Hand-over after the visit to the school supplier

They sell building kits to schools for technology lessons and want a table-top model excavator: a wooden arm worked by water-filled syringes, so that pupils aged about eleven can feel how hydraulics and levers work. They expect to sell 4,000 kits a year.

Pupils build it with their fingers and wood glue. After that, class after class works it, leans on it and spills water on it, always indoors.

What it has to do:
- Both joints of the arm, boom and dipper, are moved from the desk by thumb, through water.
- It reaches at least 200 mm out from its mast.
- It carries 35 g at full reach, standing free with nobody holding the base. The digging end should work facing in or out.
- It picks up from the table top and sets down on a box 150 mm high.
- It stays where it is left, loaded.
- A thumb gives 10 N of useful push in steady work. With the arm blocked, a pupil will reach 25 N, and nothing may break.

Limits:
- Built models stand on open shelving in marked bays of 200 x 100 mm. The base must lift in and out of its bay by hand. The arm may overhang.
- Built and dry, no more than 180 g.
- Nothing rigid in the pack longer than 220 mm, the inside of their carton.
- Syringes to ISO 7886-1 with Luer locks to ISO 80369-7, which the schools already stock. A leaking one must be replaceable without breaking a glued joint.

The maker is a small teaching-kit firm. It has a laser cutter, 3D printers, a small lathe, woodworking saws, routers and drilling jigs, and a sheet-metal bench. Moulders, turners and spring makers work for it outside, and it buys from the usual hardware, laboratory, tubing, fastener and small-motor catalogues.

The designer's answer:

**What the arm has to resist**

Three cases set the sizes. The first is 35 g at full reach on a free-standing base, which is a question of tipping. The second is steady work at 10 N. The third is a 25 N push with the arm blocked, which is the strength case. On a 5 ml syringe of 13 mm bore, 25 N over 133 mm² makes 1.9 bar.

**Reach from two short links**

A single stick reaching past 200 mm from the mast would nearly fill the carton and could not scoop along the table. I split the arm into a boom with 180 mm between pivots and a dipper with 80 mm from pivot to fork. The boom is 198 mm long overall. With the dipper fully open, 42° off the boom's line, the fork's dowel reaches 245 mm with the boom 13° up.

The boom pivot stands 100 mm above the board and 106 above the table. With the boom at its lowest, 6° below level, the fork's dowel passes 7 to 31 mm above the table as the dipper swings, and the ends of the bars clear it by nearly 2. The tines reach 55 mm past the dowel, so they can be set to touch the table anywhere in that sweep.

**Keeping it on its feet**

The base is 6 mm MDF, 180 x 85 mm, about 68 g. That leaves 10 mm for fingers at each end of the bay and 7.5 at each side. About the front edge, the board, posts, foot block and lift syringe hold down with some 7,700 g·mm. The arm past the edge takes back 2,400. The remaining 5,300, over the 138 mm to a load in an inward-facing fork, is 38 g. With the fork turned outward and level, the load sits 40 mm further out, and the board alone would tip at just under 30 g.

A 9 mm board would be steadier, but its extra 34 g would take the model from 155 g, without strip or varnish, to 189, over the limit. I keep 6 mm, which alone falls short with the fork outward. A 15 g steel strip across the board's rear end, 170 mm behind the front edge, makes that up: (5,300 + 2,550) / 178 is 44 g, and still over 40 with the fork's own weight turned outward. With the fork inward it is 7,850 / 138, or 57 g.

The strip is 64 x 20 x 1.5 mm, cut on the sheet-metal bench with its corners rounded and its edges smoothed, and painted against rust. The maker glues it down with epoxy, as wood glue doesn't hold on steel. It stops short of the board's sides, so the lift hose passes over its end without touching.

**Lift by pushing**

A syringe pushes with whatever the thumb gives, but it draws only until the water reaches a vacuum: 0.1 MPa on 133 mm² is 13 N. A lift syringe behind the mast would raise the load on that weak stroke. I stand it ahead of the mast, under the boom, where it lifts by pushing.

Its thumb pad bears on a screw eye 74 mm from the pivot. The boom travels from 6° below level to 48° above and uses 49 mm of the 51.7 mm stroke. An eye 6 mm nearer would take the boom up to 57°, but down to only 2° below level. An inward fork would then have to be set so steep to scoop from the table that, held level, it got to about 120 mm, too low for the box. With the foot of the syringe where it is, an eye a tenth further out would run out of stroke before 48°. The lever falls from 65 to 38 mm as the boom rises, so 10 N gives 0.65 to 0.38 N m. Arm and payload at full reach ask about 0.14 N m.

The dipper syringe lies above the boom and pushes the tops of the dipper bars, 26 mm above their pivot. Its lever is 19 to 26 mm, so 10 N gives at least 0.19 N m against about 0.05 needed. Opening it under load uses the weaker draw: 13 N, less up to an estimated 6 N of piston friction, still gives 0.13 N m. It travels 36 mm and folds the dipper from 42° to 130°.

Control and working syringes are alike, so plungers move one for one. Each end of travel is a piston on its barrel's floor: the working piston with the boom low or the dipper open, the control's at the other end, which the fill sets.

**Letting the syringes rock**

The lift syringe swings from about 44° to 68° as the boom rises, so it cannot be strapped to a stick. Its collar, 9.6 mm across, bears on a screw eye with a 6.5 mm opening, and the hose runs out through that eye. A soft ring on the hose behind the eye takes the pull. The dipper syringe is held the same way.

The foot eye leans back 43.5°, so that the collar lies almost flat on its ring when the boom is lowest. A steeper lean would push the ring into the collar there.

The foot eye is the hardest worked. A push of 25 N acts 14.35 mm above the wood on 2.2 mm wire: 25 x 14.35 / 1.045 = 343 MPa. Hard-drawn C10C wire yields at 420 to 500. Wire of 1.6 mm would see about 890 MPa and bend.

**A fork set by hand**

A third circuit for the fork would put a syringe and its water, some 10 g, about 110 mm past the board's edge. That cuts the payload to about 30 g without the strip; with it, two more syringes and their hose, some 15 g dry, break the 180 g limit. The fork is therefore turned by hand and held by friction.

One 5 mm dowel passes through three tines and two bars, dry. Its rod is gauged to 5.00 to 5.07 mm. The holes have a tight land only 3 mm long, 4.90 in the tines and 4.92 in the bars, so a fork pushed evenly turns as one and slips in the bars if forced. A tine forced alone may turn on the dowel first, and is pushed back in line by hand. The payload at the tips asks 0.35 N x 55 mm = 19 N mm. I estimate about 50 at the loosest fit.

**One stick size, sawn and jig-drilled**

The sticks are pine, 10 x 10 mm, with boom and tines planed to 9.5 wide for side play. In the blocked case the boom sees 25 x 65 / 180 = 9 N at its far pivot. Over the 106 mm back to the lift eye, at a section cut by the 2.2 mm hole, that is 8 MPa, far below what pine bears. The dowel holes set the size: 5.3 mm leaves 2.35 mm of wood on each side, where an 8 mm stick would leave 1.35.

Laser cutting loses because it makes holes in one direction only. A post needs one hole across its head and another up its foot, and two eyes lean. At 4,000 kits, a crosscut saw and drill jigs do this. The router adds the tines' taper and the hose channel in the foot block. Pegs and dowels are beech, cut from 5 mm rod with chamfered ends.

**Bought parts and hoses**

Four syringes, three screw eyes, 5 x 3 mm PVC hose and 0.8 mm coated wire ties are bought. Two plungers are pierced for ties, and one pad is snipped to 9 mm to pass between the bars. The hoses stretch over the Luer cones.

The lift hose turns back on a 15 mm radius through the channel and out between the posts. The dipper hose runs along the boom under a loose tie and between the tops of the posts.

**Building and mending**

1. The board comes varnished, with its strip on. Glue pegs and foot block to it, and screw in the foot eye while there is still room round it. Then glue the posts.
2. Stand the lift syringe in its eye, with hose and ring.
3. Fit both eyes to the boom, pin it between the posts with a dowel and two silicone rings, and tie the lift plunger to it.
4. Push tines and bars onto the fork dowel, and pin the dipper to the boom.
5. Lay in the dipper syringe, fit its hose and ring, and tie its plunger to the bars. Fill and bleed each hose before its second end is pushed home, and tie the dipper hose to the boom.

To change a syringe, untwist its tie, if it has one, and pull off the hose. No glue is touched, but a new working plunger must be pierced, and the dipper's snipped as well, or the old one reused.

**Check against the brief**

- Thumb-worked boom and dipper: met.
- Reach 200 mm: met, 245.
- 35 g at full reach: to be tested. By calculation the board tips at 57 g with the fork inward and at a little over 40 with it outward.
- Table top to a 150 mm box: to be tested on the box. With the boom at 48° and the dipper folded to 130°, the pivot's 106 mm, plus 134 of boom, less 79 of dipper and 5 of tine, puts level tines at 156 mm facing either way. At the same set and with the boom at its lowest, inward tines point 30° down and only just touch the table: 106 mm, less 19 of boom, 63 of dipper and 24 of tine, leaves nothing. The tines must grow by some 4 mm, which at that slope gives 2 in hand. Outward tines pointing as far down reach it with some 19 mm to spare, as the dipper then takes 74 and the tine 32.
- Stays where left: to be tested. The load asks about 3 N at the lift plunger, against an estimated 4 N of friction at the least in two pistons.
- 10 N steady: met by the levers above.
- 25 N blocked: to be tested. The eyes stay below yield, but the pine round the foot eye is pressed hard. The dipper's push goes through its 0.8 mm tie, which bows between the bars and works as a sling, and bears on the plunger's rib with 25 / (0.8 x 1.2) = 26 MPa, close to what PP stands. The pressure on the pine has to be worked out before release, and if the rib tears, the tie must be thicker.
- Leaned on, class after class: not yet met. With the base held down and the boom on its lower stop, a hand at the far pivot puts 180 / 65 = 2.8 times its force on the foot eye, which can then yield from about 11 N. The boom needs a stop that spares the eye. Wear of pistons, pivots and fork is to be tested over many lessons.
- Bay 200 x 100 mm: met by the base, 180 x 85. The two loose controls do not fit beside it and must be laid on top, which is to be tested.
- 180 g dry: to be weighed. 172 estimated, with 15 of strip and 2 of varnish, and pine and MDF vary in density.
- 220 mm carton: met, 198.
- Standard syringes: open until the supplier names the make that schools stock. ISO 7886-1 doesn't fix bore or full stroke, and the boom needs 49 mm of the 51.7 drawn. Replaceable without breaking a glued joint: met.
- Built by pupils' fingers: to be tested. The fork's sticks push on stiffly.
- Spills: to be tested. MDF swells if water is left on it, so the board is varnished on faces and edges, about 2 g, left off under the strip and where pupils glue. The sticks are bare.

design.py (build123d, millimetres) builds the pieces and their assembly, and ends with product, the parts list, where each made piece names the folder of its shop programs. Its other words: bodies: what moves as one, the first standing still; joins: how the copies of a body hold; joints: a tree, each at 0 in the pose drawn; holds_by: the pair that keeps a setting, or hand, or load; stops: copies that meet at the end of a range; loops: pins that close a linkage; couples: gears, screws, belts and cables; cables: drawn only; order: each copy with the way it comes from, and how far; show: about six seconds of the product at work; slack: loose by nature, but captive; along: threaded on before the wire is fixed; in_place: wound, tied or threaded where it sits; carries: the load of its use; yearly: how many are made in a year; spec: the ratings, loads, sizes and flows of such a product; drives: what moves each axis; tools: tool points with their payload; tolerances: datums, sizes and fits that matter, by piece.

FILE: design.py
"""Table-top hydraulic excavator: a kit of pine sticks, worked by two pairs of water-filled syringes."""

from math import acos, asin, cos, degrees, hypot, pi, radians, sin, sqrt, tan

from build123d import *


# Stock and fits
STICK = 10
SIDE_PLAY = 0.5  # planed off the width of boom and tines, so that they swing freely
NARROW_W = STICK - SIDE_PLAY
DOWEL_D = 5
PUSH_D = DOWEL_D  # a pivot dowel goes in under a thumb
SLIP_D = 5.1  # takes a peg with glue, and starts the fork dowel square
RUNNING_D = 5.3
GRIP_L = 3  # the reamed land that grips the fork dowel, short enough to push on and turn by hand
TINE_GRIP_D, BAR_GRIP_D = 4.9, 4.92  # the tines are the tighter, so that the fork turns as one
FORK_ROD_OVER = 0.07  # the fork dowel's rod is gauged: up to so much over its size, and never under
LEAD_IN = 0.3  # at the mouths of dowel holes and on the ends of dowels
DRILL_POINT = 118

# Base and mast
BOARD_L, BOARD_W = 180, 85
BOARD_T = 6  # the nearest stock sheet
STRIP_L, STRIP_W, STRIP_T, STRIP_CORNER = 64, 20, 1.5, 3  # 15 g of steel at the rear end, against tipping; the lift hose passes over its end
BLOCK_L = 42  # its rear end lies between the posts
BLOCK_X, BLOCK_PEG_X = -12.5, -26  # from the mast's axis
CHANNEL_X, CHANNEL_W, CHANNEL_DEPTH = -5.5, 6, 6  # in the block's top, where the lift hose dips and turns
PEG_L = BOARD_T + STICK
POST_L, POST_PIVOT = 110, 100
POST_SOCKET = 11  # takes a peg
PIVOT_DOWEL_L = 42
RING_D, RING_L = 8, 4
RING_BORE = 4  # as cut; it stretches by a quarter over a dowel
HOSE_RING_L = 5
HOSE_RING_BORE = 3  # as cut; stretched over the hose it presses with 0.5 MPa and holds 18 N at a friction of 0.5

# Boom, dipper and fork
BOOM_SPAN, BOOM_END = 180, 9
BAR_HEAD, BAR_SPAN, BAR_END = 31, 80, 5
TIE_ARM = BAR_HEAD - BAR_END
BAR_TIE_D = 2
TINE_L, TINE_HEEL, TINE_TAPER, TINE_TIP = 60, 5, 32, 1
FORK_DOWEL_L = 5 * STICK
TINE_PITCH = (FORK_DOWEL_L - NARROW_W) / 2  # the outer tines are flush with the dowel's ends

# Screw eyes of hard-drawn wire, which yields at 420 to 500 MPa. The firmest push, on a blocked arm,
# puts 345 MPa into the shank of the foot eye, 280 into the lift eye and 160 into the top eye
EYE_WIRE, EYE_OPENING = 2.2, 6.5
EYE_R = (EYE_OPENING + EYE_WIRE) / 2
EYE_KNEE, EYE_END = 3, 12  # the radius from shank to ring, and the degrees by which the ring ends short of the shank
EYE_THREAD_D, EYE_THREAD_L, EYE_PITCH, EYE_POINT = 2.6, 5, 1.1, 1.5  # the plain shank goes 3 to 5 into the wood
LONG_EYE, SHORT_EYE = 20, 16  # from the middle of the ring to the tip
PILOT_D, PILOT_PAST = 1.6, 0.5
FOOT_EYE_X, FOOT_EYE_OUT, FOOT_EYE_LEAN = -14, 10, 43.5  # the collar lies almost flat on it when the boom is lowest
TOP_EYE_AT = 80.5
TOP_EYE_OUT, TOP_EYE_LEAN = 11, 8  # it leans back, so that the collar bears close to the boom
LIFT_EYE_AT, LIFT_EYE_OUT = 74, 8
RING_PLAY = 0.8  # between the top eye and the ring behind it, for the barrel to rock

# Syringe, 5 ml to ISO 7886-1; lengths on the barrel run from the end of the lock collar
BORE, BARREL_D, BARREL_L = 13, 14.5, 70
COLLAR_D, COLLAR_BORE, COLLAR_L = 9.6, 8, 8.5
CONE_H, FLOOR_T, SHOULDER_R = 2, 0.8, 2
FLOOR_AT = COLLAR_L + CONE_H + FLOOR_T
LUER_D, LUER_TAPER, LUER_PROUD, LUER_BORE = 4, 0.06, 2.1, 2  # male Luer lock to ISO 80369-7
BEAD_BORE, BEAD_L, BEAD_BACK = 12.4, 0.8, 1  # keeps the plunger in
FLANGE_L, FLANGE_W, FLANGE_T, FLANGE_OVAL, FLANGE_CORNER = 25, 17.5, 1.6, 28, 2
TICK_STEP, TICKS, TICKS_PER_ML = 1.5, 30, 5
TICK_W, TICK_DEPTH = 0.3, 0.15
TICK_FROM, TICK_SHORT, TICK_LONG = -70, 35, 60  # degrees round the barrel
PISTON_L, PISTON_LIP, PISTON_WAIST = 5, 1.2, 12.2
PISTON_SQUEEZE = 0.06
BUTTON_D, BUTTON_NECK, BUTTON_T, BUTTON_H = 8, 5, 1.2, 3.2  # the piston snaps over it
PLUNGER_L = 68
DISC_D, DISC_T, DISC_STEP = 12.7, 1, 3.5
RIB_W, RIB_T, RIB_NECK, RIB_TAPER = 12.2, 1.2, 7.5, 28
PAD_D, PAD_T, PAD_EDGE, PAD_TRIMMED = 16, 1.4, 0.5, 9
PIERCE_D = 1.1
PIN_FROM_PAD, PIN_LOW = 4, 1.8  # the dipper's tie goes through the face of the lower rib
PAD_SEAT = 3.5  # where the lift eye bears, off the pad's middle
STROKE = BARREL_L - BEAD_BACK - FLOOR_AT - PISTON_L - DISC_T
CLOSED_L = FLOOR_AT + PISTON_L + PLUNGER_L

# Hoses and ties
HOSE_D, HOSE_BORE = 5, 3
HOSE_PUSH, HOSE_SWELL, HOSE_GRIP, HOSE_BLEND, HOSE_TAIL = 7, 5.8, 0.08, 1, 6  # on the Luer cone
HOSE_BEND = 3 * HOSE_D  # the radius on which the lift hose leaves its cone
ELBOW_TURN, ELBOW_RING = 36, 18  # degrees round that bend, to its end and to the middle of the ring on it
TIE_D, TIE_BEND, TIE_SLACK = 0.8, 0.8, 0.1
TWIST_L, TWIST_PITCH, CURL_R = 3.2, 3.2, 1
DIPPER_TIE_CROWN, DIPPER_TIE_LEAN = 10, 10
HOSE_TIE_AT, HOSE_TIE_LOOSE, HOSE_TIE_CROWN, HOSE_TIE_BEND = 21, 1.5, 13, 4
PAD_HOLE = PAD_SEAT - (EYE_WIRE + TIE_D) / 2 - TIE_SLACK

# How it stands, and how far each circuit is filled to drive it: the boom above level, the dipper folded from the boom's line
BOOM_RAISED, BOOM_HIGH = 20, 48
DIPPER_FOLDED, DIPPER_SHUT = 125, 130
FORK_SET = 18
LIFT_SPIN, CROWD_SPIN = 230, 35  # the barrels, about their own axes
BOOM_CONTROL_XY, BOOM_CONTROL_TURN = (56, -71), 26
DIPPER_CONTROL_XY, DIPPER_CONTROL_TURN, DIPPER_CONTROL_DIP = (63, 7), -37, 43
BOOM_HOSE_WAY = [(35, -1, 15), (66, -22, 13), (76, -46, 9)]
DIPPER_HOSE_ON_BOOM = [(-HOSE_TIE_AT, 0, 8.2), (6, 0, 7.8)]
DIPPER_HOSE_WAY = [(46, 13, 85)]

# What a thumb gives at a working plunger, after 2 to 6 N of friction at each piston, in N; drawing back ends at a vacuum
THUMB_STEADY, THUMB_MOST, DRAW_MOST = 10, 25, 13
MOST_BAR = round(10 * THUMB_MOST / (pi * BORE**2 / 4), 1)

ON_AXIS = (Align.CENTER, Align.CENTER, Align.MIN)
ACROSS = Rot(-90, 0, 0)


def aimed(origin, way, side=(0, 1, 0)):
    """A place whose z points along way, with its y toward side."""
    return Plane(origin, x_dir=Vector(side).cross(Vector(way)), z_dir=way).location


def heading(place):
    return Plane(place).z_dir


def on_axis(place, along):
    return (place * Pos(0, 0, along)).position


def seated(seat, seat_x, pin, pin_x):
    """A barrel whose collar bears on the wire of an eye at seat, and which points at pin; both lie so far beside its axis. Its place, and its length to the pin."""
    span, across = pin - seat, seat_x - pin_x
    place = aimed(seat, span) * Rot(0, degrees(asin(across / span.length)), 0) * Pos(-seat_x, 0, EYE_WIRE / 2)
    return place, sqrt(span.length**2 - across**2) - EYE_WIRE / 2


def swing_to_floor(pivot, seat, pin, barrel, out):
    """The degrees that a link turns about its pivot until the piston, which is so far out, meets the barrel's floor."""
    a, b, closed = seat - pivot, pin - pivot, pin - heading(barrel) * out - seat
    return a.get_angle(b) - degrees(acos((a.length**2 + b.length**2 - closed.length**2) / (2 * a.length * b.length)))


def round_elbow(turn):
    """On the lift hose, so many degrees round its bend from the Luer tip at the origin."""
    return Pos(HOSE_BEND, 0, 0) * Rot(0, -turn, 0) * Pos(-HOSE_BEND, 0, 0)


mast = Pos(0, 0, BOARD_T + POST_PIVOT)
block_at = Pos(BLOCK_X, 0, BOARD_T)
boom_at = mast * Rot(0, BOOM_RAISED, 0)
dipper_at = boom_at * Pos(-BOOM_SPAN, 0, 0) * Rot(0, 90 - DIPPER_FOLDED, 0)
fork_at = dipper_at * Pos(0, 0, -BAR_SPAN) * Rot(0, FORK_SET, 0)
PEGS = [(BLOCK_PEG_X, 0), (0, -STICK), (0, STICK)]

# Mouths of the pilot holes, in their pieces, and the eyes that stand in them
foot_pilot = Pos(FOOT_EYE_X - BLOCK_X, 0, STICK) * Rot(0, FOOT_EYE_LEAN, 0)
top_pilot = Pos(-TOP_EYE_AT, 0, STICK / 2) * Rot(0, TOP_EYE_LEAN, 0)
lift_pilot = Pos(-LIFT_EYE_AT, 0, -STICK / 2) * Rot(0, 180, 0)
FOOT_SUNK, TOP_SUNK, LIFT_SUNK = LONG_EYE - FOOT_EYE_OUT, LONG_EYE - TOP_EYE_OUT, SHORT_EYE - LIFT_EYE_OUT
TOP_PAST = STICK + PILOT_D - TOP_SUNK  # this pilot goes right through
foot_eye_at = block_at * foot_pilot * Pos(0, 0, FOOT_EYE_OUT)
top_eye_at = boom_at * top_pilot * Pos(0, 0, TOP_EYE_OUT)
lift_eye_at = boom_at * lift_pilot * Pos(0, 0, LIFT_EYE_OUT)

# The lift syringe spans from the outer wire of the foot eye to that of the lift eye
lift_seat, lift_pin = on_axis(foot_eye_at, EYE_R), on_axis(lift_eye_at, EYE_R)
lift_at, lift_length = seated(lift_seat, EYE_R, lift_pin, -PAD_SEAT)
LIFT_OUT = lift_length - CLOSED_L - EYE_WIRE / 2
LIFT_LEVER = (lift_pin - mast.position).cross((lift_pin - lift_seat).normalized()).length

# The crowd syringe, which folds the dipper, spans from the inner wire of the top eye to the tie through the bars
crowd_seat, crowd_pin = on_axis(top_eye_at, -EYE_R), on_axis(dipper_at, TIE_ARM)
crowd_at, crowd_length = seated(crowd_seat, -EYE_R, crowd_pin, -PIN_LOW)
CROWD_OUT = crowd_length - CLOSED_L + PIN_FROM_PAD
CROWD_LEVER = (crowd_pin - dipper_at.position).cross((crowd_pin - crowd_seat).normalized()).length

# Each travel ends on a barrel's floor: that of the working syringe when the control is drawn, and that of the control when it is pushed
BOOM_LOW = BOOM_RAISED - swing_to_floor(mast.position, lift_seat, lift_pin, lift_at, LIFT_OUT)
DIPPER_OPEN = DIPPER_FOLDED - swing_to_floor(dipper_at.position, crowd_seat, crowd_pin, crowd_at, CROWD_OUT)
high_pin = on_axis(mast * Rot(0, BOOM_HIGH, 0) * lift_pilot, LIFT_EYE_OUT + EYE_R)
shut_pin = on_axis(dipper_at * Rot(0, DIPPER_FOLDED - DIPPER_SHUT, 0), TIE_ARM)
BOOM_CONTROL_OUT = seated(lift_seat, EYE_R, high_pin, -PAD_SEAT)[1] - lift_length
DIPPER_CONTROL_OUT = seated(crowd_seat, -EYE_R, shut_pin, -PIN_LOW)[1] - crowd_length

# The boom's control lies on the table; the dipper's hangs from its hose and leans on its thumb pad
boom_control_at = Pos(*BOOM_CONTROL_XY, FLANGE_W / 2) * Rot(0, 0, BOOM_CONTROL_TURN) * Rot(0, -90, 0) * Rot(0, 0, 90)
dip = radians(DIPPER_CONTROL_DIP)
control_high = (CLOSED_L + DIPPER_CONTROL_OUT - PAD_EDGE) * sin(dip) + (PAD_D / 2 - PAD_EDGE) * cos(dip) + PAD_EDGE
dipper_control_at = Pos(*DIPPER_CONTROL_XY, control_high) * Rot(0, 0, DIPPER_CONTROL_TURN) * Rot(0, 90 + DIPPER_CONTROL_DIP, 0) * Rot(0, 0, 180)


def dowel_hole(d, width=STICK):
    """Across a stick along y, with a lead-in at both mouths."""
    r, face = d / 2, width / 2
    with BuildPart() as hole:
        with BuildSketch():
            Polygon((0, -face), (r + LEAD_IN, -face), (r, LEAD_IN - face), (r, face - LEAD_IN), (r + LEAD_IN, face), (0, face), align=None)
        revolve(axis=Axis.Y)
    return hole.part


def drill_point(d):
    return d / 2 / tan(radians(DRILL_POINT / 2))


def grip_hole(d, width=STICK):
    """For the fork dowel: eased from both mouths, down to a short tight land in the middle."""
    ease, land, face = SLIP_D / 2, GRIP_L / 2, width / 2
    side = [(d / 2, land), (ease, land + drill_point(SLIP_D - d)), (ease, face - LEAD_IN), (ease + LEAD_IN, face), (0, face)]
    with BuildPart() as hole:
        with BuildSketch():
            Polygon(*[(r, -y) for r, y in reversed(side)], *side, align=None)
        revolve(axis=Axis.Y)
    return hole.part


def blind_hole(d, depth):
    """Down from its mouth at the origin, ending in the drill's point."""
    with BuildPart() as hole:
        with BuildSketch(Plane.XZ):
            Polygon((0, -depth - drill_point(d)), (d / 2, -depth), (d / 2, d), (0, d), align=None)
        revolve(axis=Axis.Z)
    return hole.part


def eye_hole(sunk, past=PILOT_PAST):
    """A pilot for the thread of an eye that is sunk so deep, opened up for its plain shank."""
    with BuildPart() as hole:
        add(blind_hole(PILOT_D, sunk + past))
        add(blind_hole(EYE_WIRE, sunk - EYE_THREAD_L))
    return hole.part


def make_board():
    with BuildPart() as board:
        with BuildSketch():
            Rectangle(BOARD_L, BOARD_W)
        extrude(amount=BOARD_T)
        with Locations(*[(x, y, BOARD_T) for x, y in PEGS]):
            CounterSinkHole(SLIP_D / 2, SLIP_D / 2 + LEAD_IN, counter_sink_angle=90)  # for the pegs
    return board.part


def make_steel_strip():
    with BuildPart() as strip:
        with BuildSketch():
            RectangleRounded(STRIP_W, STRIP_L, STRIP_CORNER)
        extrude(amount=STRIP_T)
    return strip.part


def make_foot_block():
    with BuildPart() as block:
        with BuildSketch():
            Rectangle(BLOCK_L, STICK)
        extrude(amount=STICK)
        with Locations(Pos(BLOCK_PEG_X - BLOCK_X, 0, 0) * Rot(180, 0, 0)):
            CounterSinkHole(SLIP_D / 2, SLIP_D / 2 + LEAD_IN, counter_sink_angle=90)
        with Locations(foot_pilot):
            add(eye_hole(FOOT_SUNK), mode=Mode.SUBTRACT)
        # The hose's channel is round at its bottom and its front end, and runs out at the rear
        with BuildSketch(Plane.YZ.offset(CHANNEL_X - BLOCK_X)) as channel:
            with Locations((0, STICK)):
                SlotOverall(2 * CHANNEL_DEPTH, CHANNEL_W, rotation=90)
        extrude(amount=BLOCK_L, mode=Mode.SUBTRACT)
        revolve(channel.sketch.split(Plane.XZ), Axis((CHANNEL_X - BLOCK_X, 0, 0), (0, 0, 1)), mode=Mode.SUBTRACT)
    return block.part


def make_post():
    with BuildPart() as post:
        with BuildSketch():
            Rectangle(STICK, STICK)
        extrude(amount=POST_L)
        with Locations(Rot(180, 0, 0)):
            add(blind_hole(SLIP_D, POST_SOCKET), mode=Mode.SUBTRACT)
        chamfer(post.edges().filter_by(GeomType.CIRCLE).sort_by(Axis.Z)[0], LEAD_IN)
        with Locations((0, 0, POST_PIVOT)):
            add(dowel_hole(PUSH_D), mode=Mode.SUBTRACT)
    return post.part


def make_boom():
    with BuildPart() as boom:
        with BuildSketch(Plane.YZ.offset(BOOM_END)):
            Rectangle(NARROW_W, STICK)
        extrude(amount=-BOOM_SPAN - 2 * BOOM_END)
        with Locations((0, 0, 0), (-BOOM_SPAN, 0, 0)):
            add(dowel_hole(RUNNING_D, NARROW_W), mode=Mode.SUBTRACT)
        with Locations(top_pilot):
            add(eye_hole(TOP_SUNK, TOP_PAST), mode=Mode.SUBTRACT)
        with Locations(lift_pilot):
            add(eye_hole(LIFT_SUNK), mode=Mode.SUBTRACT)
    return boom.part


def make_dipper_bar():
    with BuildPart() as bar:
        with BuildSketch(Plane.XY.offset(BAR_HEAD)):
            Rectangle(STICK, STICK)
        extrude(amount=-BAR_HEAD - BAR_SPAN - BAR_END)
        add(dowel_hole(PUSH_D), mode=Mode.SUBTRACT)
        with Locations((0, 0, -BAR_SPAN)):
            add(grip_hole(BAR_GRIP_D), mode=Mode.SUBTRACT)
        with Locations(Pos(0, 0, TIE_ARM) * ACROSS):
            Hole(BAR_TIE_D / 2)
    return bar.part


def make_tine():
    tip, face = TINE_L - TINE_HEEL, STICK / 2
    with BuildPart() as tine:
        with BuildSketch(Plane.XZ):
            Polygon((-TINE_HEEL, -face), (tip - TINE_TAPER, -face), (tip, face - TINE_TIP), (tip, face), (-TINE_HEEL, face), align=None)
        extrude(amount=NARROW_W / 2, both=True)
        add(grip_hole(TINE_GRIP_D, NARROW_W), mode=Mode.SUBTRACT)
    return tine.part


def dowel(length):
    with BuildPart() as rod:
        with BuildSketch():
            Circle(DOWEL_D / 2)
        extrude(amount=length / 2, both=True)
        chamfer(rod.edges().filter_by(GeomType.CIRCLE), LEAD_IN)
    return rod.part


def make_peg():
    return dowel(PEG_L)


def make_pivot_dowel():
    return dowel(PIVOT_DOWEL_L)


def make_fork_dowel():
    return dowel(FORK_DOWEL_L)


def tube_slice(bore, length):
    with BuildPart() as ring:
        with BuildSketch():
            Circle(RING_D / 2)
            Circle(bore / 2, mode=Mode.SUBTRACT)
        extrude(amount=length / 2, both=True)
    return ring.part


def make_retaining_ring():
    """Grips the end of a pivot dowel."""
    return tube_slice(RING_BORE, RING_L)


def make_hose_ring():
    """Grips a hose behind its eye, and takes the syringe's pull."""
    return tube_slice(HOSE_RING_BORE, HOSE_RING_L)


def screw_eye(length):
    """One wire, curled to a ring in the YZ plane about the origin; the shank points down."""
    neck, thread, run_out = EYE_WIRE / 2, EYE_THREAD_D / 2, EYE_THREAD_L - length
    knee, past = sqrt((EYE_R + EYE_KNEE) ** 2 - EYE_KNEE**2), degrees(asin(EYE_KNEE / (EYE_R + EYE_KNEE)))
    with BuildPart() as eye:
        with BuildSketch(Plane.XZ):
            Polygon((0, -length), (thread, EYE_POINT - length), (thread, run_out - thread), (neck, run_out), (neck, -knee), (0, -knee), align=None)
        revolve(axis=Axis.Z)
        with BuildLine(Plane.YZ) as curl:
            CenterArc((-EYE_KNEE, -knee), EYE_KNEE, 0, 90 - past)
            CenterArc((0, 0), EYE_R, -90 - past, past + EYE_END - 360)
        with BuildSketch(Plane.XY.offset(-knee)):
            Circle(neck)
        sweep(path=curl.wire())
    return eye.part


def make_nozzle_eye():
    return screw_eye(LONG_EYE)


def make_lift_eye():
    return screw_eye(SHORT_EYE)


def luer_r(from_tip):
    return (LUER_D + LUER_TAPER * from_tip) / 2


def make_barrel():
    # The lock thread inside the collar is unused and left out
    socket, bead = COLLAR_L - FLOOR_T, BARREL_L - BEAD_BACK
    with BuildPart() as barrel:
        with BuildSketch(Plane.XZ) as wall:
            Polygon(
                (LUER_BORE / 2, -LUER_PROUD), (luer_r(0), -LUER_PROUD), (luer_r(LUER_PROUD + socket), socket),
                (COLLAR_BORE / 2, socket), (COLLAR_BORE / 2, 0), (COLLAR_D / 2, 0), (COLLAR_D / 2, COLLAR_L),
                (BARREL_D / 2, COLLAR_L + CONE_H), (BARREL_D / 2, BARREL_L), (BORE / 2, BARREL_L),
                (BEAD_BORE / 2, bead + BEAD_L), (BEAD_BORE / 2, bead), (BORE / 2, bead),
                (BORE / 2, FLOOR_AT), (LUER_BORE / 2, FLOOR_AT - CONE_H), align=None)
            fillet(wall.vertices().group_by(Axis.X)[-1].sort_by(Axis.Y)[0], SHOULDER_R)
        revolve(axis=Axis.Z)
        with BuildSketch(Plane.XY.offset(BARREL_L)) as flange:
            Ellipse(FLANGE_OVAL / 2, FLANGE_W / 2)
            Rectangle(FLANGE_L, 2 * FLANGE_W, mode=Mode.INTERSECT)
            fillet(flange.vertices(), FLANGE_CORNER)
            Circle((BORE + BARREL_D) / 4, mode=Mode.SUBTRACT)
        extrude(amount=-FLANGE_T)
        # The scale: a tick for each 0.2 ml, a long one for each millilitre
        for every, arc in ((1, TICK_SHORT), (TICKS_PER_ML, TICK_LONG)):
            with BuildSketch(Plane.XZ.rotated((0, 0, TICK_FROM))):
                with Locations(*[(BARREL_D / 2, FLOOR_AT + k * TICK_STEP) for k in range(0, TICKS + 1, every)]):
                    Rectangle(2 * TICK_DEPTH, TICK_W)
            revolve(axis=-Axis.Z, revolution_arc=arc, mode=Mode.SUBTRACT)
    return barrel.part


BUTTON = [(BUTTON_NECK / 2, 0), (BUTTON_NECK / 2, BUTTON_T - BUTTON_H), (BUTTON_D / 2, BUTTON_T - BUTTON_H), (BUTTON_D / 2, -BUTTON_H), (0, -BUTTON_H)]


def make_piston():
    lip, waist = (BORE + PISTON_SQUEEZE) / 2, PISTON_WAIST / 2
    step = lip - waist
    with BuildPart() as piston:
        with BuildSketch(Plane.XZ):
            Polygon(
                (0, -PISTON_L - CONE_H), (LUER_BORE / 2, -PISTON_L - CONE_H), (lip, -PISTON_L), (lip, PISTON_LIP - PISTON_L),
                (waist, PISTON_LIP + step - PISTON_L), (waist, -PISTON_LIP - step), (lip, -PISTON_LIP), (lip, 0), *BUTTON, align=None)
        revolve(axis=Axis.Z)
    return piston.part


def plunger(rib_turn=0):
    """Button, two discs, four ribs and the thumb pad; the origin is on the back of the piston."""
    neck = PLUNGER_L - PAD_T
    with BuildPart() as stem:
        for turn in (rib_turn, rib_turn + 90):
            with BuildSketch(Plane.XZ.rotated((0, 0, turn))):
                Polygon((-RIB_W / 2, 0), (RIB_W / 2, 0), (RIB_W / 2, neck - RIB_TAPER), (RIB_NECK / 2, neck), (-RIB_NECK / 2, neck), (-RIB_W / 2, neck - RIB_TAPER), align=None)
            extrude(amount=RIB_T / 2, both=True)
        with BuildSketch(Plane.XZ):
            Polygon((0, DISC_T), (DISC_D / 2, DISC_T), (DISC_D / 2, 0), *BUTTON, align=None)
        revolve(axis=Axis.Z)
        with Locations((0, 0, DISC_STEP)):
            Cylinder((RIB_W + BEAD_BORE) / 4, DISC_T, align=ON_AXIS)
        with Locations((0, 0, neck)):
            Cylinder(PAD_D / 2, PAD_T, align=ON_AXIS)
        fillet(stem.edges().sort_by(Axis.Z)[-1], PAD_EDGE)
    return stem.part


def make_control_plunger():
    return plunger()


def make_lift_plunger():
    with BuildPart() as lift:
        add(plunger(45))
        with Locations((-PAD_HOLE, 0, PLUNGER_L)):
            Hole(PIERCE_D / 2, 2 * PAD_T)  # pierced for the tie
    return lift.part


def make_dipper_plunger():
    with BuildPart() as crowd:
        add(plunger())
        # The pad is snipped to two flats, to pass between the bars
        with BuildSketch(Plane.XY.offset(PLUNGER_L)):
            Rectangle(2 * PAD_D, 2 * PAD_D)
            Rectangle(2 * PAD_D, PAD_TRIMMED, mode=Mode.SUBTRACT)
        extrude(amount=-PAD_T, mode=Mode.SUBTRACT)
        with Locations(Pos(-PIN_LOW, 0, PLUNGER_L - PIN_FROM_PAD) * ACROSS):
            Hole(PIERCE_D / 2)  # pierced for the tie
    return crowd.part


def on_cone(blended):
    """The end of a hose on a Luer cone whose tip is at the origin, as far as the place where it is back to its own size."""
    # Its 3 mm bore is stretched by a third and more, and is drawn as stretched
    places = (Pos(0, 0, HOSE_PUSH), Pos(0, 0, 0), blended)
    outside = (HOSE_SWELL / 2, HOSE_SWELL / 2, HOSE_D / 2)
    inside = (luer_r(HOSE_PUSH) - HOSE_GRIP / 2, luer_r(0) - HOSE_GRIP / 2, HOSE_BORE / 2)
    with BuildPart() as end:
        for radii, mode in ((outside, Mode.ADD), (inside, Mode.SUBTRACT)):
            for place, radius in zip(places, radii):
                with BuildSketch(Plane(place)):
                    Circle(radius)
            loft(ruled=True, mode=mode)
    return end.part


def make_hose_end():
    blended = Pos(0, 0, -HOSE_BLEND)
    with BuildPart() as end:
        add(on_cone(blended))
        with BuildSketch(Plane(blended)):
            Circle(HOSE_D / 2)
            Circle(HOSE_BORE / 2, mode=Mode.SUBTRACT)
        extrude(amount=HOSE_BLEND - HOSE_TAIL)
    return end.part


def make_hose_elbow():
    """The lift hose's end, which turns rearward as soon as it is off the cone."""
    blend = degrees(HOSE_BLEND / HOSE_BEND)
    with BuildPart() as elbow:
        add(on_cone(round_elbow(blend)))
        with BuildSketch(Plane(round_elbow(blend))):
            Circle(HOSE_D / 2)
            Circle(HOSE_BORE / 2, mode=Mode.SUBTRACT)
        revolve(axis=Axis((HOSE_BEND, 0, 0), (0, -1, 0)), revolution_arc=ELBOW_TURN - blend)
    return elbow.part


def tie(corners, bend, knot):
    """A loop of wire round its corners in the XY plane. From the knot's place its ends are twisted together and curled over."""
    strand = TIE_D / 2 - TIE_SLACK / 4
    with BuildPart() as wire:
        with BuildLine() as loop:
            FilletPolyline(*corners, radius=bend, close=True)
        path = loop.wire()
        with BuildSketch(Plane(path @ 0, z_dir=path % 0)):
            Circle(TIE_D / 2)
        sweep(path=path)
        with BuildSketch(mode=Mode.PRIVATE) as strands:
            with GridLocations(TIE_D - 2 * TIE_SLACK, 0, 2, 1):
                Circle(strand)
        with Locations(knot):
            add(Solid.extrude_linear_with_rotation(strands.face(), (0, 0, 0), (0, 0, TWIST_L), 360 * TWIST_L / TWIST_PITCH))
        with Locations(knot * Pos(0, 0, TWIST_L + CURL_R - TIE_SLACK) * ACROSS):
            Torus(CURL_R, TIE_D / 2)
    return wire.part


def make_dipper_tie():
    """Through bar, plunger and bar, and back over their tops, which swing under it."""
    side, shoulder = 1.5 * STICK + TIE_D / 2 + TIE_SLACK, hypot(BAR_END, STICK / 2) + TIE_D
    corners = [(-side, 0), (side, 0), (side, shoulder), (0, DIPPER_TIE_CROWN), (-side, shoulder)]
    return tie(corners, TIE_BEND, aimed((0, DIPPER_TIE_CROWN - TIE_SLACK, 0), (-1, 1, 0), (0, 0, 1)))


def make_lift_tie():
    """Up through the thumb pad, over the wire of the eye and back round the pad's rim."""
    clear = TIE_D / 2 + TIE_SLACK
    over, under, rim = EYE_WIRE + clear, -PAD_T - clear - TIE_SLACK, -PAD_D / 2 - clear - TIE_SLACK
    corners = [(-PAD_HOLE, under), (-PAD_HOLE, over), (-PAD_SEAT - EYE_WIRE / 2, over), (rim, clear), (rim, under)]
    return tie(corners, TIE_BEND, aimed((Vector(corners[2]) + Vector(corners[3])) / 2, (-2, 1, 0), (0, 0, 1)))


def make_hose_tie():
    """Snug on the boom's lower edges, and loose over the dipper's hose."""
    side, under = NARROW_W / 2 + HOSE_TIE_LOOSE, STICK / 2 + HOSE_TIE_LOOSE
    corners = [(-side, -under), (side, -under), (side, under), (0, HOSE_TIE_CROWN), (-side, under)]
    crown = HOSE_TIE_CROWN - HOSE_TIE_BEND * (sqrt(2) - 1)
    return tie(corners, HOSE_TIE_BEND, aimed((0, crown, 0), (0, 1, -4), (1, 0, 0)))


if __name__ == "__main__":
    post, bar, tine, peg, pivot_dowel = make_post(), make_dipper_bar(), make_tine(), make_peg(), make_pivot_dowel()
    ring, hose_ring, nozzle_eye, hose_end = make_retaining_ring(), make_hose_ring(), make_nozzle_eye(), make_hose_end()
    barrel, piston, control_plunger = make_barrel(), make_piston(), make_control_plunger()
    ring_y = 1.5 * STICK + RING_L / 2
    syringes = [(lift_at, LIFT_OUT, LIFT_SPIN), (crowd_at, CROWD_OUT, CROWD_SPIN), (boom_control_at, BOOM_CONTROL_OUT, 0), (dipper_control_at, DIPPER_CONTROL_OUT, 0)]
    rams = [place * Pos(0, 0, FLOOR_AT + PISTON_L + out) for place, out, _ in syringes]
    cones = [place * Pos(0, 0, -LUER_PROUD) for place, _, _ in syringes]
    assembly = Compound(children=[
        Location() * make_board(),  # Board-1
        Pos((BOARD_L - STRIP_W) / 2, 0, BOARD_T) * make_steel_strip(),  # Steel strip-1
        *[Pos(x, y, PEG_L / 2) * peg for x, y in PEGS],  # Peg
        block_at * make_foot_block(),  # Foot block-1
        *[Pos(0, y, BOARD_T) * post for y in (-STICK, STICK)],  # Post
        boom_at * make_boom(),  # Boom-1
        *[dipper_at * Pos(0, y, 0) * bar for y in (-STICK, STICK)],  # Dipper bar
        *[fork_at * Pos(0, y, 0) * tine for y in (-TINE_PITCH, 0, TINE_PITCH)],  # Tine
        *[place * ACROSS * pivot_dowel for place in (mast, dipper_at)],  # Pivot dowel
        fork_at * ACROSS * make_fork_dowel(),  # Fork dowel-1
        *[place * Pos(0, y, 0) * ACROSS * ring for place in (mast, dipper_at) for y in (-ring_y, ring_y)],  # Retaining ring
        cones[0] * round_elbow(ELBOW_RING) * hose_ring,  # Hose ring-1
        crowd_at * Pos(0, 0, -EYE_WIRE - RING_PLAY - HOSE_RING_L / 2) * hose_ring,  # Hose ring-2
        *[place * nozzle_eye for place in (foot_eye_at, top_eye_at)],  # Nozzle eye
        lift_eye_at * make_lift_eye(),  # Lift eye-1
        *[place * Rot(0, 0, spin) * barrel for place, _, spin in syringes],  # Barrel
        *[place * piston for place in rams],  # Piston
        rams[0] * make_lift_plunger(),  # Lift plunger-1
        rams[1] * make_dipper_plunger(),  # Dipper plunger-1
        *[place * control_plunger for place in rams[2:]],  # Control plunger
        cones[0] * make_hose_elbow(),  # Hose elbow-1
        *[place * hose_end for place in cones[1:]],  # Hose end
        rams[0] * Pos(0, 0, PLUNGER_L) * Rot(90, 0, 0) * make_lift_tie(),  # Lift tie-1
        rams[1] * Pos(-PIN_LOW, 0, PLUNGER_L - PIN_FROM_PAD) * Rot(0, -DIPPER_TIE_LEAN, 0) * Rot(0, 0, -90) * make_dipper_tie(),  # Dipper tie-1
        boom_at * Pos(-HOSE_TIE_AT, 0, 0) * Plane.YZ.location * make_hose_tie(),  # Hose tie-1
    ])

Y, UP = Vector(0, 1, 0), Vector(0, 0, 1)
STRAIGHT_TAIL = Pos(0, 0, -HOSE_TAIL)
SYRINGE = f"syringe 5 ml, Luer lock: hydraulic cylinder, bore {BORE}, stroke {STROKE:.0f}"
PLUNGER = {"bought": SYRINGE, "material": "PP", "finish": "translucent white plastic"}
HOSE = {"bought": "soft PVC hose 5 x 3", "material": "PVC", "finish": "clear", "flexible": True}
TIE = {"bought": "twist tie, coated wire 0.8", "material": "mild steel S235", "finish": "black plastic"}


def wood(folder, material="pine"):
    return {"folder": folder, "material": material, "finish": material}


def eye(name, finish, length):
    thread = {"male": True, "d": EYE_THREAD_D, "pitch": -EYE_PITCH, "from": [0, 0, EYE_THREAD_L - length], "to": [0, 0, -length]}
    return {"bought": name, "material": "cold-heading steel C10C", "finish": finish, "threads": [thread]}


def ram(name, on, barrel, out):
    """A plunger's travel, from the barrel's floor to the bead in its mouth."""
    return {"name": name, "type": "slide", "on": on, "moves": name, "at": barrel.position, "axis": heading(barrel), "range": [-out, STROKE - out]}


def wet_end(barrel_body, plunger_body, barrel, out, tail, toward):
    """Where a circuit meets one syringe: at the tail of the hose's end, at the Luer tip, on the barrel's floor and on the piston."""
    way, cone = heading(barrel) * toward, barrel * Pos(0, 0, -LUER_PROUD)
    return (
        [barrel_body, (cone * tail).position, heading(cone * tail) * toward], [barrel_body, cone.position, way],
        [barrel_body, on_axis(barrel, FLOOR_AT), way], [plunger_body, on_axis(barrel, FLOOR_AT + out), way])


def circuit(working, way, control, dye, tint):
    """One closed circuit: the hose, the water in its bore from piston to piston, and the water in each barrel."""
    (tail, tip, floor, face), (far_tail, far_tip, far_floor, far_face) = wet_end(*working, -1), wet_end(*control, 1)
    spots = [tail[1], *[Vector(at) for _, at in way], far_tail[1]]
    wet = BORE - 2 * PISTON_SQUEEZE
    run = [[body, at, (after - before).normalized()] for (body, _), before, at, after in zip(way, spots, spots[1:], spots[2:])]
    return [
        {"d": HOSE_D, "finish": tint, "through": [tail, *run, far_tail]},
        {"d": LUER_BORE, "finish": dye, "through": [face, tip, tail, *run, far_tail, far_tip, far_face]},
        {"d": wet, "finish": dye, "through": [face, floor]},
        {"d": wet, "finish": dye, "through": [far_floor, far_face]},
    ]


product = {
    "name": "Hydraulic excavator kit",
    "yearly": 4000,
    "pieces": {
        "Board": {"folder": "board", "material": "MDF", "finish": "#d0b68e MDF"},  # clear varnish on faces and edges, left off under strip, posts and foot block
        "Steel strip": {"folder": "steel_strip", "material": "mild steel S235", "finish": "black plastic"},  # painted, and glued on by the maker
        "Foot block": wood("foot_block"),
        "Post": wood("post"),
        "Boom": wood("boom"),
        "Dipper bar": wood("dipper_bar"),
        "Tine": wood("tine"),
        "Peg": wood("peg", "beech"),
        "Pivot dowel": wood("pivot_dowel", "beech"),
        "Fork dowel": wood("fork_dowel", "beech"),
        "Retaining ring": {"folder": "retaining_ring", "material": "silicone", "finish": "clear"},  # drawn as cut, not as stretched
        "Hose ring": {"folder": "hose_ring", "material": "silicone", "finish": "clear"},  # drawn as cut, not as stretched
        "Nozzle eye": eye("screw eye 2.6 x 25, wire 2.2, nickel-plated", "nickel", LONG_EYE),
        "Lift eye": eye("screw eye 2.6 x 21, wire 2.2, brass-plated", "brass", SHORT_EYE),
        "Barrel": {"bought": SYRINGE, "material": "PP", "finish": "clear"},
        "Piston": {"bought": SYRINGE, "material": "rubber", "finish": "black rubber"},
        # The two working plungers are bought plain: each tie hole is pierced square through a flat face, and scissors snip the dipper's pad
        "Lift plunger": PLUNGER,
        "Dipper plunger": PLUNGER,
        "Control plunger": PLUNGER,
        "Hose end": HOSE,
        "Hose elbow": HOSE,
        "Lift tie": TIE,
        "Dipper tie": TIE,
        "Hose tie": TIE,
    },
    "bodies": {
        "frame": ["Board-1"],
        "boom": ["Boom-1", "Nozzle eye-2", "Lift eye-1", "Hose tie-1"],
        "dipper": ["Dipper bar-1", "Dipper bar-2", "Pivot dowel-2", "Retaining ring-3", "Retaining ring-4"],
        "fork": ["Tine-1", "Tine-2", "Tine-3", "Fork dowel-1"],
        "lift barrel": ["Barrel-1", "Hose elbow-1", "Hose ring-1"],
        "lift ram": ["Lift plunger-1", "Piston-1", "Lift tie-1"],
        "crowd barrel": ["Barrel-2", "Hose end-1", "Hose ring-2"],
        "crowd ram": ["Dipper plunger-1", "Piston-2", "Dipper tie-1"],
        "boom control": ["Control plunger-1", "Piston-3"],
        "control barrel": ["Barrel-4", "Hose end-3"],
        "dipper control": ["Control plunger-2", "Piston-4"],
    },
    "joins": [
        ["Steel strip-1", "Board-1", "glue"],
        *[[f"Peg-{k}", "Board-1", "glue"] for k in (1, 2, 3)],
        *[["Foot block-1", other, "glue"] for other in ("Peg-1", "Board-1")],
        *[[f"Post-{k}", other, "glue"] for k in (1, 2) for other in (f"Peg-{k + 1}", "Board-1", "Foot block-1")],
        # The fork goes together dry, and the pivot dowels are kept in by their rings
        *[[f"Tine-{k}", "Fork dowel-1", "press"] for k in (1, 2, 3)],
        *[[f"Retaining ring-{k}", f"Pivot dowel-{(k + 1) // 2}", "press"] for k in (1, 2, 3, 4)],
        ["Hose elbow-1", "Barrel-1", "press"],
        *[[f"Hose end-{k}", f"Barrel-{k + 1}", "press"] for k in (1, 2, 3)],
        ["Hose ring-1", "Hose elbow-1", "press"],
        ["Hose ring-2", "Hose end-1", "press"],
        ["Lift tie-1", "Lift plunger-1", "tie"],
        ["Dipper tie-1", "Dipper plunger-1", "tie"],
        ["Hose tie-1", "Boom-1", "tie"],
    ],
    "joints": [
        {"name": "boom", "type": "hinge", "on": "frame", "moves": "boom", "at": mast.position, "axis": Y, "range": [BOOM_LOW - BOOM_RAISED, BOOM_HIGH - BOOM_RAISED]},
        {"name": "dipper", "type": "hinge", "on": "boom", "moves": "dipper", "at": dipper_at.position, "axis": Y, "range": [DIPPER_FOLDED - DIPPER_SHUT, DIPPER_FOLDED - DIPPER_OPEN]},
        # The fork is set by hand: its dowel is tight in both bars, and slips there before anything breaks
        {"name": "fork", "type": "hinge", "on": "dipper", "moves": "fork", "at": fork_at.position, "axis": Y, "holds_by": ["Fork dowel-1", "Dipper bar-1"]},
        # No pins: each collar rocks on its eye's wire, and a ring on the hose behind the eye keeps it there
        {"name": "lift rock", "type": "hinge", "on": "frame", "moves": "lift barrel", "at": lift_seat, "axis": Y},
        ram("lift ram", "lift barrel", lift_at, LIFT_OUT),
        {"name": "crowd rock", "type": "hinge", "on": "boom", "moves": "crowd barrel", "at": crowd_seat, "axis": Y},
        ram("crowd ram", "crowd barrel", crowd_at, CROWD_OUT),
        ram("boom control", "frame", boom_control_at, BOOM_CONTROL_OUT),
        # The dipper's control is free on its hose in every direction
        {"name": "control swing", "type": "hinge", "on": "frame", "moves": "control barrel", "at": on_axis(dipper_control_at, -LUER_PROUD), "axis": Plane(dipper_control_at).y_dir, "slack": True},
        ram("dipper control", "control barrel", dipper_control_at, DIPPER_CONTROL_OUT),
    ],
    # The boom's circuit is filled to 49 mm of the 51.7 mm stroke and the dipper's to 36, so no piston reaches a bead and no flange the boom
    "stops": [
        {"joint": "boom", "at": BOOM_LOW - BOOM_RAISED, "between": ["Piston-1", "Barrel-1"]},
        {"joint": "boom", "at": BOOM_HIGH - BOOM_RAISED, "between": ["Piston-3", "Barrel-3"]},
        {"joint": "dipper", "at": DIPPER_FOLDED - DIPPER_OPEN, "between": ["Piston-2", "Barrel-2"]},
        {"joint": "dipper", "at": DIPPER_FOLDED - DIPPER_SHUT, "between": ["Piston-4", "Barrel-4"]},
    ],
    # Both pins are wire ties, which flex as well as turn
    "loops": [
        {"between": ["lift ram", "boom"], "at": lift_pin, "axis": Y},
        {"between": ["crowd ram", "dipper"], "at": crowd_pin, "axis": Y},
    ],
    # Equal bores on one hose: what one piston gives, the other takes
    "couples": [
        {"follows": "boom control", "drive": "lift ram", "ratio": -1, "cable": True},
        {"follows": "dipper control", "drive": "crowd ram", "ratio": -1, "cable": True},
    ],
    # No electrics. Two closed water circuits of 8 and 6 ml, each in PVC hose 5 x 3, at 0.75 bar for 10 N and 1.9 bar for 25 N:
    # blue, from the boom's control over the board and between the posts to the lift syringe;
    # yellow, from the dipper's control over the mast and under the hose tie to the crowd syringe.
    "cables": [
        *circuit(
            ("lift barrel", "lift ram", lift_at, LIFT_OUT, round_elbow(ELBOW_TURN)),
            [("frame", at) for at in BOOM_HOSE_WAY],
            ("frame", "boom control", boom_control_at, BOOM_CONTROL_OUT, STRAIGHT_TAIL), "#2b95e0 plastic", "#5590cc plastic"),
        *circuit(
            ("crowd barrel", "crowd ram", crowd_at, CROWD_OUT, STRAIGHT_TAIL),
            [("boom", (boom_at * Pos(at)).position) for at in DIPPER_HOSE_ON_BOOM] + [("frame", at) for at in DIPPER_HOSE_WAY],
            ("control barrel", "dipper control", dipper_control_at, DIPPER_CONTROL_OUT, STRAIGHT_TAIL), "#d2cd32 plastic", "#e2e0bc plastic"),
    ],
    # Torques at the levers as they stand; the boom's lever runs from 65 mm when low to 38 when high, the dipper's from 19 to 26
    "drives": [
        {"joint": "boom", "by": ["Barrel-1", "Lift plunger-1"], "rated": THUMB_STEADY * LIFT_LEVER / 1000, "peak": THUMB_MOST * LIFT_LEVER / 1000, "speed": 30},
        {"joint": "dipper", "by": ["Barrel-2", "Dipper plunger-1"], "rated": THUMB_STEADY * CROWD_LEVER / 1000, "peak": THUMB_MOST * CROWD_LEVER / 1000, "speed": 60},
    ],
    "tools": [{"on": "Tine-2", "at": (fork_at * Pos(TINE_L / 2, 0, STICK / 2)).position, "payload_kg": 0.035}],
    "carries": [{"on": ["Tine-1", "Tine-2", "Tine-3"], "newtons": 0.35}],
    # Each hose goes on whole, its ring already on it, and is filled and bled before its second end is pushed home
    "order": [
        {"put": ["Board-1"]},
        {"put": ["Steel strip-1"], "from": UP, "travel": 20},
        {"put": [f"Peg-{k}" for k in (1, 2, 3)], "from": UP, "travel": 20},
        {"put": ["Foot block-1"], "from": UP, "travel": 20},
        {"put": ["Nozzle eye-1"], "from": heading(foot_eye_at), "travel": 20},
        {"put": ["Post-1", "Post-2"], "from": UP, "travel": 30},
        {"put": ["Barrel-1", "Piston-1", "Lift plunger-1"], "from": heading(lift_at), "travel": 30},
        {"put": ["Hose elbow-1"], "in_place": "threaded"},
        {"put": ["Hose ring-1"], "along": "Hose elbow-1"},
        {"group": "boom", "steps": [
            {"put": ["Boom-1"]},
            {"put": ["Nozzle eye-2"], "from": heading(top_eye_at), "travel": 15},
            {"put": ["Lift eye-1"], "from": heading(lift_eye_at), "travel": 15}]},
        {"put": ["@boom"], "from": UP, "travel": 40},
        {"put": ["Pivot dowel-1"], "from": -Y, "travel": 45},
        {"put": ["Retaining ring-1"], "from": -Y, "travel": 10},
        {"put": ["Retaining ring-2"], "from": Y, "travel": 10},
        {"put": ["Lift tie-1"], "in_place": "tied"},
        {"group": "dipper", "steps": [
            {"put": ["Fork dowel-1"]},
            {"put": ["Tine-2"], "from": Y, "travel": 35},
            *[{"put": [copy], "from": side, "travel": 25} for copy, side in (("Dipper bar-1", -Y), ("Dipper bar-2", Y), ("Tine-1", -Y), ("Tine-3", Y))]]},
        {"put": ["@dipper"], "from": [-1, 0, 0], "travel": 40},
        {"put": ["Pivot dowel-2"], "from": -Y, "travel": 45},
        {"put": ["Retaining ring-3"], "from": -Y, "travel": 10},
        {"put": ["Retaining ring-4"], "from": Y, "travel": 10},
        {"put": ["Barrel-2", "Piston-2", "Dipper plunger-1"], "path": [heading(crowd_at) * 3, UP * 40]},
        {"put": ["Hose end-1"], "from": -heading(crowd_at), "travel": 12},
        {"put": ["Hose ring-2"], "from": -heading(crowd_at), "travel": 10},
        {"put": ["Dipper tie-1"], "in_place": "tied"},
        {"put": ["Barrel-3", "Piston-3", "Control plunger-1"], "from": UP, "travel": 20},
        {"put": ["Hose end-2"], "from": -heading(boom_control_at), "travel": 12},
        {"put": ["Barrel-4", "Piston-4", "Control plunger-2"], "from": UP, "travel": 20},
        {"put": ["Hose end-3"], "from": -heading(dipper_control_at), "travel": 12},
        {"put": ["Hose tie-1"], "in_place": "tied"},
    ],
    "show": [
        {"move": {"boom": 27, "dipper": 80, "control swing": 19}, "seconds": 1.8},
        {"move": {"boom": -18}, "seconds": 1.8},
        {"move": {"dipper": 8, "control swing": 3}, "seconds": 1.4},
        {"move": {"boom": 0, "dipper": 0, "control swing": 0}, "seconds": 1},
    ],
    "tolerances": {"Fork dowel": {"features": [{"at": [DOWEL_D / 2, 0, 0], "size": [0, FORK_ROD_OVER]}]}},
    "spec": {
        "grams": 172,
        "work": [
            {"drive": "boom control", "by": "finger", "out": "boom", "travel": BOOM_HIGH - BOOM_LOW, "newtons": 150},
            {"drive": "dipper control", "by": "finger", "out": "dipper", "travel": DIPPER_SHUT - DIPPER_OPEN, "newtons": 60},
        ],
        "loads": [
            *[{"in": f"Barrel-{k}", "bar": MOST_BAR} for k in (1, 2, 3, 4)],
            {"on": "Nozzle eye-1", "newtons": THUMB_MOST, "way": -heading(lift_at), "at": lift_seat},
            {"on": "Nozzle eye-2", "newtons": THUMB_MOST, "way": -heading(crowd_at), "at": crowd_seat},
            {"on": "Nozzle eye-2", "newtons": DRAW_MOST, "way": heading(crowd_at), "at": on_axis(top_eye_at, EYE_R)},
            {"on": "Lift eye-1", "newtons": THUMB_MOST, "way": heading(lift_at), "at": lift_pin}],
        # Each flow is one syringe's end of a circuit that runs on through its hose
        "flows": [
            {"of": "water", "bar": MOST_BAR, "in": on_axis(barrel, FLOOR_AT - CONE_H), "out": on_axis(barrel, -LUER_PROUD - HOSE_BLEND), "bore": LUER_BORE}
            for barrel in (lift_at, crowd_at, boom_control_at, dipper_control_at)],
    },
}
